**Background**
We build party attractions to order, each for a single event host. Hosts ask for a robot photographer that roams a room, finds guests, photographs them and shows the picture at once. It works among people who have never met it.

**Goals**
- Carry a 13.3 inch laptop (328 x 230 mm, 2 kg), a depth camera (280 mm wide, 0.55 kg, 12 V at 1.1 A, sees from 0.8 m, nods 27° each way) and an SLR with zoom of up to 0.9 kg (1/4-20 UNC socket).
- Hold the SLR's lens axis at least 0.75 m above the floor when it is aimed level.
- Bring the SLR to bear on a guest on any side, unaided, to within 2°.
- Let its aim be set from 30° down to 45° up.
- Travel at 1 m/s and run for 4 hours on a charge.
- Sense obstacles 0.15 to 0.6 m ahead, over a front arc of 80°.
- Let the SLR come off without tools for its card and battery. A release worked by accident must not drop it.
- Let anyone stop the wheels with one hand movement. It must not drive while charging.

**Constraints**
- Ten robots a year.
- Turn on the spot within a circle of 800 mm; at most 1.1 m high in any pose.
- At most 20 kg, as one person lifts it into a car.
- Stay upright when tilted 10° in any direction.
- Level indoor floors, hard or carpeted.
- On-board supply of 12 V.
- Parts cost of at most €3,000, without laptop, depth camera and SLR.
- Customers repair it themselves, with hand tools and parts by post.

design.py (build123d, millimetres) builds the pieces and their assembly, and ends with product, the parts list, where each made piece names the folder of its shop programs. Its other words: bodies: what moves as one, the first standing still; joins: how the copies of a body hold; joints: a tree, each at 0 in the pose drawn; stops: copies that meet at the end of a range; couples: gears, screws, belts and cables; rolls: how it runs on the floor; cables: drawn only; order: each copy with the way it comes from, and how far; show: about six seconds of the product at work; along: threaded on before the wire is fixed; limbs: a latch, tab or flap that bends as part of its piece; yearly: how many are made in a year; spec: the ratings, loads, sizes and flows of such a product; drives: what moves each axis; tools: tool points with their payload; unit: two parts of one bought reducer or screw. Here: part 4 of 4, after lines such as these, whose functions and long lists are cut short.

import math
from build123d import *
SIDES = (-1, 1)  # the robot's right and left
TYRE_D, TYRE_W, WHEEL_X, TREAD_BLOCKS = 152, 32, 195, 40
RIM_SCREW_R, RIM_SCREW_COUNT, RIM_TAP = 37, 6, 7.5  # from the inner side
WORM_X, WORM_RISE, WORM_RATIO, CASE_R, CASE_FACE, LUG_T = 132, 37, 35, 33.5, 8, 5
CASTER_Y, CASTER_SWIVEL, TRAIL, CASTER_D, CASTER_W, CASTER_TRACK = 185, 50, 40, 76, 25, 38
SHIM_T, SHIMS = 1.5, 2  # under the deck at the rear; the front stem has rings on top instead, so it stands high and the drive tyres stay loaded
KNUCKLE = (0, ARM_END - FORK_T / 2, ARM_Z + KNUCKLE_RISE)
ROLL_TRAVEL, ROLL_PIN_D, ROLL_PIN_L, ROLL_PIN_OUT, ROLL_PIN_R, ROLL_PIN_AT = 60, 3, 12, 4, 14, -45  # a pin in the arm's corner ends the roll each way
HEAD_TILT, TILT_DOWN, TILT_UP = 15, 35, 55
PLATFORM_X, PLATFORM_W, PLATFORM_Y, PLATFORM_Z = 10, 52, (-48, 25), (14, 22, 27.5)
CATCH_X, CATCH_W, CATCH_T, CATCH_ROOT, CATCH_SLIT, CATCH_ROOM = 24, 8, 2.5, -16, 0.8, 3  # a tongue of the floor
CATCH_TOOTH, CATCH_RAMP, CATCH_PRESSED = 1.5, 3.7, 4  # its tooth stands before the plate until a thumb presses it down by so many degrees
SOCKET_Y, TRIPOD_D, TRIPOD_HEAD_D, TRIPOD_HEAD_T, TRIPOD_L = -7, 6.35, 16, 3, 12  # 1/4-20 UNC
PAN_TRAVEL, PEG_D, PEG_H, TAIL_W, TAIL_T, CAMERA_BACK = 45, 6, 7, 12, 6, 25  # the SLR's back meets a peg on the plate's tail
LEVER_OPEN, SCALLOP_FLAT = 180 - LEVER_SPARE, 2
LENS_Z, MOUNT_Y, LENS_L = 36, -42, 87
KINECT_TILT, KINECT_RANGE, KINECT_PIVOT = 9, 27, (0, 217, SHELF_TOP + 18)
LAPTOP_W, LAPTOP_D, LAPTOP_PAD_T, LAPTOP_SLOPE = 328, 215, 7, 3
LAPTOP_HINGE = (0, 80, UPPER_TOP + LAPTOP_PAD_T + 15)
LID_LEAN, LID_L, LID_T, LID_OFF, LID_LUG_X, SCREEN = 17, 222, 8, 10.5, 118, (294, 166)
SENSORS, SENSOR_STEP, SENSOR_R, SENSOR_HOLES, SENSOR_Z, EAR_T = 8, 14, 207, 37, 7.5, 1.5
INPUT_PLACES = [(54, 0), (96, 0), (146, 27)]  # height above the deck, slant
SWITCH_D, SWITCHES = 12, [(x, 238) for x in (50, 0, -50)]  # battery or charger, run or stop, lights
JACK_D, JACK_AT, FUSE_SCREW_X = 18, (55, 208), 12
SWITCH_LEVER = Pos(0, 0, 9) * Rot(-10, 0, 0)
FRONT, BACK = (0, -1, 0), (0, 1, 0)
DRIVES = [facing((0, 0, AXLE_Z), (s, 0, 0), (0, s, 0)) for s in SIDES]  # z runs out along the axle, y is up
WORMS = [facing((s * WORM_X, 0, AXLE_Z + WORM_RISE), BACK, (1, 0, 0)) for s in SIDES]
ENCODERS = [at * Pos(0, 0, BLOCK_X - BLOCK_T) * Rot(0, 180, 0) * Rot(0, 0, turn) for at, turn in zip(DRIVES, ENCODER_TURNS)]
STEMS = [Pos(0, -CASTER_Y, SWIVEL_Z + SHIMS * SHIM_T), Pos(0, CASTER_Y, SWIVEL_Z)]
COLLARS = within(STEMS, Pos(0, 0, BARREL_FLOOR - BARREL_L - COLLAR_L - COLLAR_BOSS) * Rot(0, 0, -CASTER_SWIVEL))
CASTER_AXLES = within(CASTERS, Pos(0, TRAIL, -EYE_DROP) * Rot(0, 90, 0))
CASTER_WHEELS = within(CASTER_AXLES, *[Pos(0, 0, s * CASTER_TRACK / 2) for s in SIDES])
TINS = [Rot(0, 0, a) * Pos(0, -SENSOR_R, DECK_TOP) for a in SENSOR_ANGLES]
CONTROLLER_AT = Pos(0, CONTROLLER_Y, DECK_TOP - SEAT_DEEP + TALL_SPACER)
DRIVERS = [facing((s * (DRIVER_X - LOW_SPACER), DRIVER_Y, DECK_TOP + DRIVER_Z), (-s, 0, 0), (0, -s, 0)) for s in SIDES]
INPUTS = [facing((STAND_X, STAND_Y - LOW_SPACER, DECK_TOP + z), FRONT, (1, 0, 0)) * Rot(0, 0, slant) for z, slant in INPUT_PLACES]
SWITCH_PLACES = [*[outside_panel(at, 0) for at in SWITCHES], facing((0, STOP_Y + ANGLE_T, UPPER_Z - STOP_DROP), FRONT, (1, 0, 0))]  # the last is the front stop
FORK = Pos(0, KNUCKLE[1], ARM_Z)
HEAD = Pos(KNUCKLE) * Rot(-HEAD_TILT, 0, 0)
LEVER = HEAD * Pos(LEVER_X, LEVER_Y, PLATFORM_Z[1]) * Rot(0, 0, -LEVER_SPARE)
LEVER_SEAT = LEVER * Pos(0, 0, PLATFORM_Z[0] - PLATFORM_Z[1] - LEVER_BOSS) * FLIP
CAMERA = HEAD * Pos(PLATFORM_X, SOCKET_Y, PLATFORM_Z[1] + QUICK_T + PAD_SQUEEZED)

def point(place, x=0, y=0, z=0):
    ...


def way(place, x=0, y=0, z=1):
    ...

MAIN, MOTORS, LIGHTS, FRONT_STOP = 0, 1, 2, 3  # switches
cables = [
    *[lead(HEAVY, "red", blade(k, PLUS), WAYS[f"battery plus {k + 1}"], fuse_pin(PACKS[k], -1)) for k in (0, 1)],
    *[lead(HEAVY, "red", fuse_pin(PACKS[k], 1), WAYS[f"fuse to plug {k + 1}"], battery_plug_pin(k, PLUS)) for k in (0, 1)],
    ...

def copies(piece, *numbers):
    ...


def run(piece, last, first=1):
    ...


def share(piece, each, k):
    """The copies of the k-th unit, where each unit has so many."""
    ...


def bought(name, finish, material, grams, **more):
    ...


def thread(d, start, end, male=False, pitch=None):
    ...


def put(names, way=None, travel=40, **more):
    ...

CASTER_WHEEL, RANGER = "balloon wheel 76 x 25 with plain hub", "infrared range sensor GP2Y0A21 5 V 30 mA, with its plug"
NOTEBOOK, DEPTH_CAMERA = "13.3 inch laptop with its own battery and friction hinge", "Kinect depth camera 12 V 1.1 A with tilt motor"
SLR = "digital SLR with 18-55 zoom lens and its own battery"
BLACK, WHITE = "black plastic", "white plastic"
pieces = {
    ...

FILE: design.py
    "Caster tyre": bought(CASTER_WHEEL, "black rubber", "rubber", 45), "Caster hub": bought(CASTER_WHEEL, "light grey plastic", "PA6", 15),
    "Battery": bought("sealed lead-acid battery 12 V 7.2 Ah", "#b4bfd8 plastic", "ABS", 2500),
    "Lamp": bought("blue LED bar 12 V 2 W", "#5a78ff plastic", "PC", 12),
    "Range sensor": bought(RANGER, BLACK, "ABS", 3.6), "Sensor plug": bought(RANGER, WHITE, "PA6", 0.4),
    **{name: bought(f"JST PH {ways}-way keyed header with plug, 2 A", WHITE, "PA6", 0.15 * ways) for name, ways in (("Input plug", 3), ("Counter plug", 4), ("Driver plug", 5), ("Link plug", 7))},
    "Encoder plug": bought("JST SH 4-way keyed header with plug, 1 A", WHITE, "PA6", 0.2),
    "Power terminal": bought("screw terminal block 6-way 5.08, 17 A", "#4fc47f plastic", "PA6", 8), "Motor terminal": bought("screw terminal block 4-way 5.08, 17 A", "#2a62c8 plastic", "PA6", 5),
    "USB socket": bought("USB B socket with plug", "dark grey plastic", "PBT", 9),
    "Regulator": bought("buck-boost regulator 12 V 3 A, finned", "aluminium", "aluminium", 90),
    "Bus block": bought("terminal block with two bus bars of 7 screws, 30 A", BLACK, "PBT", 60),
    "Toggle switch": bought("changeover toggle switch 12 V 30 A, break before make", "chrome", "brass", 22, threads=[thread(SWITCH_D, (0, 0, 0), (0, 0, 11), True, 0.75)]),
    "Stop paddle": bought("red push-on paddle for a toggle switch", "red plastic", "silicone", 7),
    "Charge jack": bought("SAE two-pole panel socket 12 V 10 A", BLACK, "PA6", 9, threads=[thread(JACK_D, (0, 0, 0), (0, 0, -12), True, 1)]),
    "Jack nut": bought("panel nut M18 x 1", BLACK, "PA6", 1, threads=[thread(JACK_D, (0, 0, 0), (0, 0, 4), False, 1)]),
    "Battery socket": bought("XT60 keyed panel socket, 30 A", "yellow plastic", "PA6", 6), "Battery plug": bought("XT60 keyed plug, 30 A", "yellow plastic", "PA6", 4),
    "Switch nut": bought("panel nut M12 x 0.75", "chrome", "brass", 2, threads=[thread(SWITCH_D, (0, 0, 0), (0, 0, 2.5), False, 0.75)]),
    "Fuse holder": bought("blade fuse holder 32 V 30 A", "grey plastic", "PBT", 14, threads=[thread(3, (s * FUSE_SCREW_X, 0, 0), (s * FUSE_SCREW_X, 0, 8)) for s in SIDES]),
    "Main fuse": bought("ATO blade fuse 32 V 25 A", WHITE, "PC", 1.5), "Branch fuse": bought("ATO blade fuse 32 V 5 A", "#c8a070 plastic", "PC", 1.5),
    "Battery fuse": bought("ATO blade fuse 32 V 15 A", "#2a62c8 plastic", "PC", 1.5), "Motor fuse": bought("ATO blade fuse 32 V 7.5 A", "#6b4226 plastic", "PC", 1.5),
    "USB hub": bought("USB 2.0 hub, bus powered, with adhesive pad", BLACK, "ABS", 30),
    "Kinect splitter": bought("Kinect USB and 12 V splitter, with adhesive pad", BLACK, "ABS", 30),
    "Supply filter": bought("DC line filter 12 V 3 A, with adhesive pad", "#c8b596 plastic", "ABS", 35),
    "Cable tie": bought("cable tie 3.6 x 140", BLACK, "PA6", 0.6, flexible=True),
    "Laptop pad": bought("self-adhesive hook-and-loop pad 50 x 25", BLACK, "PA6", 4),
    "Laptop base": bought(NOTEBOOK, "#3d3430 plastic", "PC-ABS", 1350), "Keyboard": bought(NOTEBOOK, BLACK, "ABS", 110),
    "Laptop lid": bought(NOTEBOOK, BLACK, "PC-ABS", 270), "Screen": bought(NOTEBOOK, "#1b2230 plastic", "glass", 270),
    "USB plug": bought("USB A plug", "#3c4640 plastic", "PVC", 6), "Camera plug": bought("mini USB plug", BLACK, "PVC", 3),
    "Kinect foot": bought(DEPTH_CAMERA, BLACK, "ABS", 130),
    "Kinect bar": bought(DEPTH_CAMERA, BLACK, "ABS", 414), "Kinect lens": bought(DEPTH_CAMERA, "#6b605c plastic", "glass", 2),
    "Camera body": bought(SLR, "#26221f plastic", "PC", 540, threads=[thread(TRIPOD_D, (0, 0, 0), (0, 0, 6.5), False, 1.27)]),
    "Zoom lens": bought(SLR, "#1e1b19 plastic", "PC", 190), "Front glass": bought(SLR, "#5a3010 plastic", "glass", 20),
}

HANDS = {1: "right", 2: "left"}
ENDS = {1: "front", 2: "rear"}
GEAR_CASES = {1: "Right gear case-1", 2: "Left gear case-1"}
WHEEL_PARTS = ("Worm wheel", "Axle", "Encoder disc", "Encoder magnet", "Disc spacer", "Wheel spacer", "Key", "Rim", "Outer rim", "Tyre", "Valve", "Wheel washer", "Wheel screw")
TWINS = {n: f"{ENDS[(n + 1) // 2]} caster wheel {2 - n % 2}" for n in (1, 2, 3, 4)}
bodies = {
    "frame": ["Base deck-1"],
    **{f"{hand} wheel": [f"{part}-{k}" for part in WHEEL_PARTS] + share("Axle bearing inner", 2, k) + share("Rim screw", RIM_SCREW_COUNT, k) for k, hand in HANDS.items()},
    **{f"{hand} rotor": [f"Armature-{k}"] for k, hand in HANDS.items()},
    **{f"{end} caster": [f"Caster arm-{k}", f"Caster axle-{k}", *share("Swivel bearing outer", 2, k), *share("Caster clip", 2, k)] for k, end in ENDS.items()},
    **{name: [f"Caster tyre-{n}", f"Caster hub-{n}"] for n, name in TWINS.items()},
    "kinect": ["Kinect bar-1", *run("Kinect lens", 3)],
    "fork": ["Head fork-1", "Tilt bolt-1", "Knob washer-1", "Wing knob-1"],
    "platform": ["Head platform-1", "Lever washer-1"],
    "lever": ["Lock lever-1", "Lever nut-1", "Lever screw-1"],
    "plate": ["Camera plate-1", "Camera pad-1", "Pan washer-1"],
    "camera": ["Camera body-1", "Zoom lens-1", "Front glass-1", "Camera plug-1", "Tripod screw-1", "Pan sleeve-1"],
    "lid": ["Laptop lid-1", "Screen-1"],
}
X, Y, Z = [1, 0, 0], [0, 1, 0], [0, 0, 1]


def hinge(name, on, moves, at, axis, **more):
    return {"name": name, "type": "hinge", "on": on, "moves": moves, "at": list(at), "axis": axis, **more}

joints = [
    *[hinge(f"{hand} wheel", "frame", f"{hand} wheel", point(DRIVES[k - 1], z=WHEEL_X), X) for k, hand in HANDS.items()],
    *[hinge(f"{hand} rotor", "frame", f"{hand} rotor", point(WORMS[k - 1]), Y) for k, hand in HANDS.items()],
    *[hinge(f"{end} swivel", "frame", f"{end} caster", point(STEMS[k - 1]), Z) for k, end in ENDS.items()],
    *[hinge(name, name[:-8], name, point(CASTER_WHEELS[n - 1]), way(CASTER_WHEELS[n - 1])) for n, name in TWINS.items()],
    hinge("kinect tilt", "frame", "kinect", KINECT_PIVOT, X, range=[KINECT_TILT - KINECT_RANGE, KINECT_TILT + KINECT_RANGE]),
    hinge("head roll", "frame", "fork", point(FORK), Y, range=[-ROLL_TRAVEL, ROLL_TRAVEL], holds_by=["Head fork-1", "Roll spring-1"]),
    hinge("head tilt", "fork", "platform", KNUCKLE, X, range=[HEAD_TILT - TILT_UP, HEAD_TILT + TILT_DOWN], holds_by=["Head fork-1", "Head platform-1"]),
    hinge("lock lever", "platform", "lever", point(LEVER), way(LEVER, z=-1), range=[0, LEVER_OPEN], holds_by=["Lever washer-1", "Lever screw-1"]),
    {"name": "quick release", "type": "slide", "on": "platform", "moves": "plate", "at": point(CAMERA), "axis": way(HEAD, 0, -1, 0), "range": [0, 70], "comes_out": True,
     "after": {"lock lever": LEVER_OPEN, "safety catch": CATCH_PRESSED}, "holds_by": "hand"},  # a hand guides it while it slides; at 0 the lever's cam clamps and catches it
    hinge("camera pan", "plate", "camera", point(CAMERA), way(CAMERA), range=[-PAN_TRAVEL, PAN_TRAVEL], holds_by=["Camera pad-1", "Camera body-1"]),
    hinge("laptop lid", "frame", "lid", LAPTOP_HINGE, X, range=[-18, 90 + LID_LEAN + LAPTOP_SLOPE], holds_by=["Laptop base-1", "Laptop lid-1"]),
]

SOLDERED = {
    "Controller board-1": ["Power terminal-1", "USB socket-1", *run("Counter plug", 2), *run("Driver plug", 2), *run("Link plug", 3)],
    **{f"Driver board-{k}": [f"Motor terminal-{k}", f"Driver plug-{k + 2}"] for k in HANDS},
    **{f"Input board-{k}": [*share("Input plug", 3, k), f"Link plug-{k + 3}"] for k in (1, 2, 3)},
    **{f"Encoder board-{k}": [f"Encoder plug-{k}"] for k in HANDS},
}
THREAD_LOCKED = {
    **{name: f"{seat}-{k}" for k in HANDS for screw, seat, each in (("Wheel screw", "Axle", 1), ("Rim screw", "Outer rim", RIM_SCREW_COUNT), ("Motor screw", "Bearing block", 4), ("Block screw", "Bearing block", 2),
                                                                    ("Stem screw", "Caster stem", 1), ("Collar set screw", "Caster collar", 1)) for name in share(screw, each, k)},
    **dict(zip(run("Post screw", 4), run("Post", 4))), "Roll screw-1": "Arm-1",
}
FUSE_NAMES = ["Main fuse-1", *run("Branch fuse", 2), *run("Battery fuse", 2), *run("Motor fuse", 2)]
STANDOFF_SEATS = [*run("Driver bracket", 2), *["Board stand-1"] * len(INPUT_PLACES)]
joins = [
    *[[part, board, "solder"] for board, parts in SOLDERED.items() for part in parts],  # only the header is soldered, and its plug pulls out
    *[[ring_, f"{seat}-{k}", "press"] for k in HANDS for name, seat in (("Axle bearing outer", "Bearing block"), ("Axle bearing inner", "Axle"), ("Swivel bearing inner", "Caster stem")) for ring_ in share(name, 2, k)],
    *[[f"Tyre-{k}", f"{half}-{k}", "press"] for k in HANDS for half in ("Rim", "Outer rim")],  # each bead is a little tight on its half
    *[[f"Valve-{k}", f"Tyre-{k}", "glue"] for k in HANDS],  # vulcanised to the tube
    *[[name, seat, "press"] for k, seat in enumerate(STANDOFF_SEATS, 1) for name in share("Low spacer", 4, k)],
    ["Roll pin-1", "Arm-1", "press"], ["End cap-1", "Mast-1", "press"], ["Stop paddle-1", "Toggle switch-2", "press"], ["Stop paddle-2", "Toggle switch-4", "press"], *[[f"Encoder magnet-{k}", f"Encoder disc-{k}", "glue"] for k in HANDS],
    *[[name, f"Caster arm-{k}", "glue"] for k in ENDS for name in (f"Caster axle-{k}", *share("Swivel bearing outer", 2, k))],  # retaining compound
    *[[screw, seat, "glue"] for screw, seat in THREAD_LOCKED.items()],  # medium thread lock, which a key undoes
    *[[clip_, f"Caster axle-{k}", "snap"] for k in ENDS for clip_ in share("Caster clip", 2, k)],
    *[[f"Battery pad-{k}", f"Battery-{k}", "glue"] for k in HANDS], ["Camera pad-1", "Camera plate-1", "glue"],
    ["Camera plug-1", "Camera body-1", "press"], ["USB plug-1", "Laptop base-1", "press"], ["Battery plug-1", "Battery socket-1", "press"],  # held by their sockets' spring contacts
    *[[name, f"Fuse holder-{k}", "press"] for k, name in enumerate(FUSE_NAMES, 1)],  # blades in spring contacts
    *[[name, other, "glue"] for name in run("Laptop pad", 4) for other in ("Upper deck-1", "Laptop base-1")],  # each pad parts at its hooks, so the laptop lifts off
    ["USB hub-1", "Switch panel-1", "glue"], ["Kinect splitter-1", "Switch panel-1", "glue"], ["Supply filter-1", "Post-4", "glue"],
    ["Cable tie-1", "Post-3", "tie"], ["Cable tie-2", "Upright-1", "tie"], ["Cable tie-3", "Upright-1", "tie"],
]
ABOVE, BELOW = (0, 0, 1), (0, 0, -1)


def board_group(board, place):
    return {"group": board.lower(), "steps": [put(board), put(SOLDERED[board], way(place), 15)]}


def drive_steps(k):
    out, inward = way(DRIVES[k - 1]), way(DRIVES[k - 1], z=-1)
    return [
        board_group(f"Encoder board-{k}", ENCODERS[k - 1]),
        {"group": f"axle {k}", "steps": [put(f"Axle-{k}"), put(f"Encoder disc-{k}", out, 60), put(f"Encoder magnet-{k}", out, 10), put(f"Disc spacer-{k}", out, 60)]},
        {"group": f"drive {k}", "steps": [
            put(f"Bearing block-{k}"),
            *[put([f"Axle bearing outer-{n}", f"Axle bearing inner-{n}"], out, 25) for n in (2 * k - 1, 2 * k)],
            put(f"Bearing cover-{k}", out, 10), put(share("Cover screw", 3, k), out, 12),
            put(f"@encoder board-{k}", inward, 10), put(share("Encoder screw", 2, k), inward, 12),
            put(f"@axle {k}", inward, 60), put(share("Motor spacer", 4, k), inward, 25),
            put([GEAR_CASES[k], f"Motor can-{k}", f"Armature-{k}", f"Worm wheel-{k}"], inward, 30),
            put(share("Motor screw", 4, k), inward, 40), put(share("Block dowel", 2, k), ABOVE, 10)]},
        {"group": f"wheel {k}", "steps": [
            put(f"Rim-{k}"), put([f"Tyre-{k}", f"Valve-{k}"], out, 40), put(f"Outer rim-{k}", out, 30), put(share("Rim screw", RIM_SCREW_COUNT, k), inward, 25)]},
    ]


def caster_steps(k):
    right, left, aside = way(CASTER_AXLES[k - 1]), way(CASTER_AXLES[k - 1], z=-1), way(CASTER_AXLES[k - 1], -1, 0, 0)
    return [
        {"group": f"stem {k}", "steps": [  # each bearing is pressed on by its inner ring
            put(f"Caster stem-{k}"), put([f"Swivel bearing outer-{2 * k}", f"Swivel bearing inner-{2 * k}"], BELOW, 45), put(f"Caster spacer-{k}", BELOW, 40),
            put([f"Swivel bearing outer-{2 * k - 1}", f"Swivel bearing inner-{2 * k - 1}"], BELOW, 25)]},
        {"group": f"caster {k}", "steps": [
            put(f"Caster arm-{k}"), put(f"Caster axle-{k}", right, 47),
            put(f"@stem {k}", ABOVE, 45), put(f"Caster collar-{k}", BELOW, 18), put(f"Collar set screw-{k}", way(COLLARS[k - 1], 0, -1, 0), 12),
            *[put([f"Caster tyre-{n}", f"Caster hub-{n}"], side, 35) for n, side in ((2 * k - 1, left), (2 * k, right))],
            put(share("Caster clip", 2, k), aside, 8), *[put(name, ABOVE, 15) for name in run("Caster shim", SHIMS) if ENDS[k] == "rear"]]},
    ]


def board_steps(board, place, corner):
    return [put(share("Low spacer", 4, corner), way(place, z=-1), 10), put(f"@{board.lower()}", way(place), 12), put(share("Board screw", 4, corner), way(place), 14)]


order = [
    *[step for k in HANDS for step in drive_steps(k) + caster_steps(k)],
    board_group("Controller board-1", CONTROLLER_AT),
    *[board_group(f"Driver board-{k}", DRIVERS[k - 1]) for k in HANDS],
    *[board_group(f"Input board-{k}", INPUTS[k - 1]) for k in (1, 2, 3)],
    *[{"group": f"driver {k}", "steps": [put(f"Driver bracket-{k}"), *board_steps(f"Driver board-{k}", DRIVERS[k - 1], k)]} for k in HANDS],
    {"group": "stand", "steps": [put("Board stand-1"), *[step for k in (1, 2, 3) for step in board_steps(f"Input board-{k}", INPUTS[k - 1], k + 2)]]},
    {"group": "tray", "steps": [
        put("Battery tray-1"), put(run("Tray pin", 6), ABOVE, 10), put(run("Pin screw", 6), BELOW, 16), put(run("Fuse holder", 5, 4), ABOVE, 10), put(run("Fuse screw", 10, 7), BELOW, 14),
        put("Battery-1", ABOVE, 25), put("Battery-2", ABOVE, 75), put(run("Battery pad", 2), ABOVE, 5), put(run("Battery fuse", 2), ABOVE, 12)]},
    {"group": "panel", "steps": [
        put("Switch panel-1"), put(run("Toggle switch", 3), FRONT, 35), put(run("Switch nut", 3), BACK, 30), put("Stop paddle-1", way(SWITCH_PLACES[1] * SWITCH_LEVER), 20),
        put("Charge jack-1", BACK, 25), put("Jack nut-1", FRONT, 22),
        put(run("Fuse holder", 3), FRONT, 10), put(run("Fuse screw", 6), BACK, 14), put(["USB hub-1", "Kinect splitter-1"], FRONT, 10)]},
    {"group": "front stop", "steps": [
        put("Stop bracket-1"), put("Toggle switch-4", BACK, 35), put("Switch nut-4", FRONT, 30), put("Stop paddle-2", way(SWITCH_PLACES[FRONT_STOP] * SWITCH_LEVER), 20)]},
    {"group": "mast", "steps": [
        put("Foot plate-1"), put(run("Upright", 2), ABOVE, 10), put(run("Foot screw", 2), BELOW, 25),
        put(copies("T-nut", 6), ABOVE, 50), put(copies("T-nut", 5), ABOVE, 30), put("Shelf plate-1", ABOVE, 10), put(run("Upright screw", 2), ABOVE, 20),
        put("Shelf bracket-1", FRONT, 50), put(run("Slot screw", 2), FRONT, 50), put("Brace screw-1", ABOVE, 15), put("Brace nut-1", BELOW, 10),
        put("Shelf-1", ABOVE, 10), put(run("Shelf screw", 4), ABOVE, 20), put(run("Shelf nut", 4), BELOW, 12),
        put(run("Stub", 2), BACK, 10), put(run("Clamp plate", 2), FRONT, 10), put(run("Clamp screw", 2), FRONT, 50),
        put(["Kinect foot-1", "Kinect bar-1", *run("Kinect lens", 3)], ABOVE, 20), put(run("Kinect screw", 2), BELOW, 20),
        put("Mast-1", BACK, 10), put("End cap-1", BELOW, 12), put(run("Mast washer", 3), BACK, 10), put(run("Mast screw", 2), BACK, 45), put("T-nut-7", ABOVE, 55),
        put("Arm-1", ABOVE, 30), put("Mast screw-3", BACK, 45), put("T-nut-8", FRONT, 115), put("Corner bracket-1", (1, 0, 0), 30),
        put("Slot screw-3", FRONT, 15), put("Slot screw-4", BELOW, 15), put("Roll pin-1", FRONT, 12)]},
    {"group": "lever", "steps": [put("Lock lever-1"), put("Lever nut-1", way(LEVER), 10)]},
    {"group": "camera", "steps": [
        put("Camera plate-1"), put("Camera pad-1", way(CAMERA), 10), put(["Camera body-1", "Zoom lens-1", "Front glass-1"], way(CAMERA), 10),
        *[put(name, way(CAMERA, z=-1), 20) for name in ("Pan sleeve-1", "Pan washer-1", "Tripod screw-1")], put("Camera plug-1", X, 12)]},
    put("Base deck-1"),
    *[put(f"@drive {k}", BELOW, 50) for k in HANDS], put(run("Block washer", 4), ABOVE, 10), put(run("Block screw", 4), ABOVE, 30),
    put(run("Lamp", 2), BELOW, 10), put(run("Lamp screw", 4), BELOW, 15),
    *[put(f"@caster {k}", BELOW, 20) for k in ENDS], *[put(name, ABOVE, 10) for name in run("Stem ring", SHIMS)], put(run("Stem washer", 2), ABOVE, 10), put(run("Stem screw", 2), ABOVE, 15),
    put(run("Sensor bracket", SENSORS), ABOVE, 10), put(run("Bracket screw", 2 * SENSORS), ABOVE, 20),
    *[step for n, at in enumerate(TINS, 1) for step in (put([f"Range sensor-{n}", f"Sensor plug-{n}"], way(at, 0, -1, 0), 25), put(share("Sensor screw", 2, n), way(at, 0, -1, 0), 25),
                                                       put(share("Sensor nut", 2, n), way(at, 0, 1, 0), 8))],
    put(run("Tall spacer", 4), ABOVE, 10), put("@controller board-1", ABOVE, 20), put(run("Controller screw", 4), ABOVE, 25),
    put("Battery socket-1", ABOVE, 20), put(run("Deck screw", 12, 11), ABOVE, 20), put(run("Fuse holder", 7, 6), ABOVE, 10), put(run("Motor fuse screw", 4), BELOW, 20),
    *[put(name, ABOVE, 20) for name in ("@driver 1", "@driver 2", "@stand", "Regulator-1", "Bus block-1")], put(run("Deck screw", 10), ABOVE, 30),
    put(run("Post", 4), ABOVE, 20), put(run("Post washer", 4), BELOW, 10), put(run("Post screw", 4), BELOW, 30),
    put("@tray", BELOW, 75), put(run("Tray washer", 4), BELOW, 10), put(run("Tray screw", 4), BELOW, 25),
    *[step for k, out in ((1, (-1, 0, 0)), (2, X)) for step in (
        put(f"Wheel spacer-{k}", out, 30), put(f"Key-{k}", ABOVE, 10), put(f"@wheel {k}", out, 60), put(f"Wheel washer-{k}", out, 20), put(f"Wheel screw-{k}", out, 30))],
    put(copies("T-nut", 1, 3), ABOVE, 175), put(copies("T-nut", 2, 4), ABOVE, 90), put("@panel", BACK, 45), put(run("Panel washer", 4), BACK, 10), put(run("Panel screw", 4), BACK, 20),
    put("Supply filter-1", FRONT, 10),
    put("Upper deck-1", ABOVE, 20), put(copies("Post washer", 5, 6), ABOVE, 10), put(run("Front top screw", 2), ABOVE, 25),
    put("@front stop", BELOW, 20), put(run("Stop screw", 2), ABOVE, 20), put(run("Stop nut", 2), BELOW, 12),
    put("@mast", ABOVE, 20), put(run("Rear top screw", 2), ABOVE, 30),
    put("Head fork-1", FRONT, 15), put("Roll sleeve-1", FRONT, 25), put("Roll spring-1", FRONT, 10), put("Fender washer-1", FRONT, 10), put("Roll lock washer-1", FRONT, 10), put("Roll screw-1", FRONT, 40),
    put("Head platform-1", way(HEAD), 30), put("Tilt bolt-1", (-1, 0, 0), 55), put("Knob washer-1", X, 20), put("Wing knob-1", X, 25),
    put("@camera", way(HEAD, 0, -1, 0), 75),
    put("@lever", (-1, 0, 0), 25), put("Lever washer-1", way(LEVER_SEAT), 10), put("Lever screw-1", way(LEVER_SEAT), 30),
    put(run("Laptop pad", 4), ABOVE, 10), put(["Laptop base-1", "Keyboard-1", "Laptop lid-1", "Screen-1"], ABOVE, 12), put("USB plug-1", (-1, 0, 0), 15),
    put(run("Cable tie", 3), in_place="tied"), *[put(name, path=[[0, -50, 0], [s * 200, 0, 0]]) for name, s in (("Main fuse-1", -1), ("Branch fuse-1", -1), ("Branch fuse-2", 1))],
    put(run("Motor fuse", 2), ABOVE, 12), put("Battery plug-1", BELOW, 12),
]

product = {
    "name": "Party photographer robot",
    "yearly": 10,
    "pieces": pieces,
    "bodies": bodies,
    "joins": joins,
    "joints": joints,
    "limbs": [{"name": "safety catch", "of": "Head platform-1", "at": point(HEAD, CATCH_X, CATCH_ROOT, PLATFORM_Z[1] - CATCH_T / 2), "axis": X, "range": [0, CATCH_PRESSED],
               "box": [[CATCH_X - (CATCH_W + CATCH_SLIT) / 2, PLATFORM_Y[0] - 2, PLATFORM_Z[1] - CATCH_T - 0.4], [CATCH_X + (CATCH_W + CATCH_SLIT) / 2, CATCH_ROOT, PLATFORM_Z[1] + CATCH_TOOTH + 0.4]]}],
    "stops": [
        *[{"joint": "head roll", "at": s * ROLL_TRAVEL, "between": ["Head fork-1", "Roll pin-1"]} for s in SIDES],
        *[{"joint": "camera pan", "at": s * PAN_TRAVEL, "between": ["Camera body-1", "Camera plate-1"]} for s in SIDES],
        {"joint": "lock lever", "at": 0, "between": ["Lock lever-1", "Camera plate-1"]},
        *[{"joint": "head tilt", "at": at, "between": ["Head platform-1", "Head fork-1"]} for at in (HEAD_TILT - TILT_UP, HEAD_TILT + TILT_DOWN)],
        {"joint": "quick release", "at": 0, "between": ["Camera plate-1", "Head platform-1"]},
    ],
    "couples": [{"follows": f"{hand} rotor", "drive": f"{hand} wheel", "ratio": WORM_RATIO, "between": [f"Armature-{k}", f"Worm wheel-{k}"], "unit": True} for k, hand in HANDS.items()],
    "drives": [
        *[{"joint": f"{hand} wheel", "by": [f"Motor can-{k}", f"Armature-{k}"], "rated": 2, "peak": 5, "speed": 900, "brake": False} for k, hand in HANDS.items()],
        {"joint": "kinect tilt", "by": ["Kinect foot-1", "Kinect bar-1"], "rated": 0.25, "peak": 0.4, "speed": 20, "brake": False},
    ],
    "tools": [{"on": "Camera plate-1", "at": point(CAMERA, 0, -20, LENS_Z), "payload_kg": 0.9}],
    "rolls": {"along": list(FRONT), "wheels": [[f"{hand} wheel", f"Tyre-{k}"] for k, hand in HANDS.items()] + [[TWINS[n], f"Caster tyre-{n}"] for n in (3, 4)]},
    "cables": cables,
    "order": order,
    "show": [
        {"move": {"head tilt": 12, "camera pan": 20, "head roll": 5}, "seconds": 0.7},
        {"move": {"head tilt": 0, "camera pan": 0, "head roll": 0}, "seconds": 0.5},
        {"move": {"front swivel": CASTER_SWIVEL, "roll": 60}, "seconds": 0.6},
        {"move": {"roll": 500, TWINS[1]: 660, TWINS[2]: 660}, "seconds": 1.5},
        {"move": {"kinect tilt": 14}, "seconds": 0.7},
        {"move": {"kinect tilt": -16}, "seconds": 1.5},
        {"light": True, "seconds": 0.5},
    ],
    "spec": {"grams": 16000, "volts": 12, "watts": 36, "run_hours": 4},
}
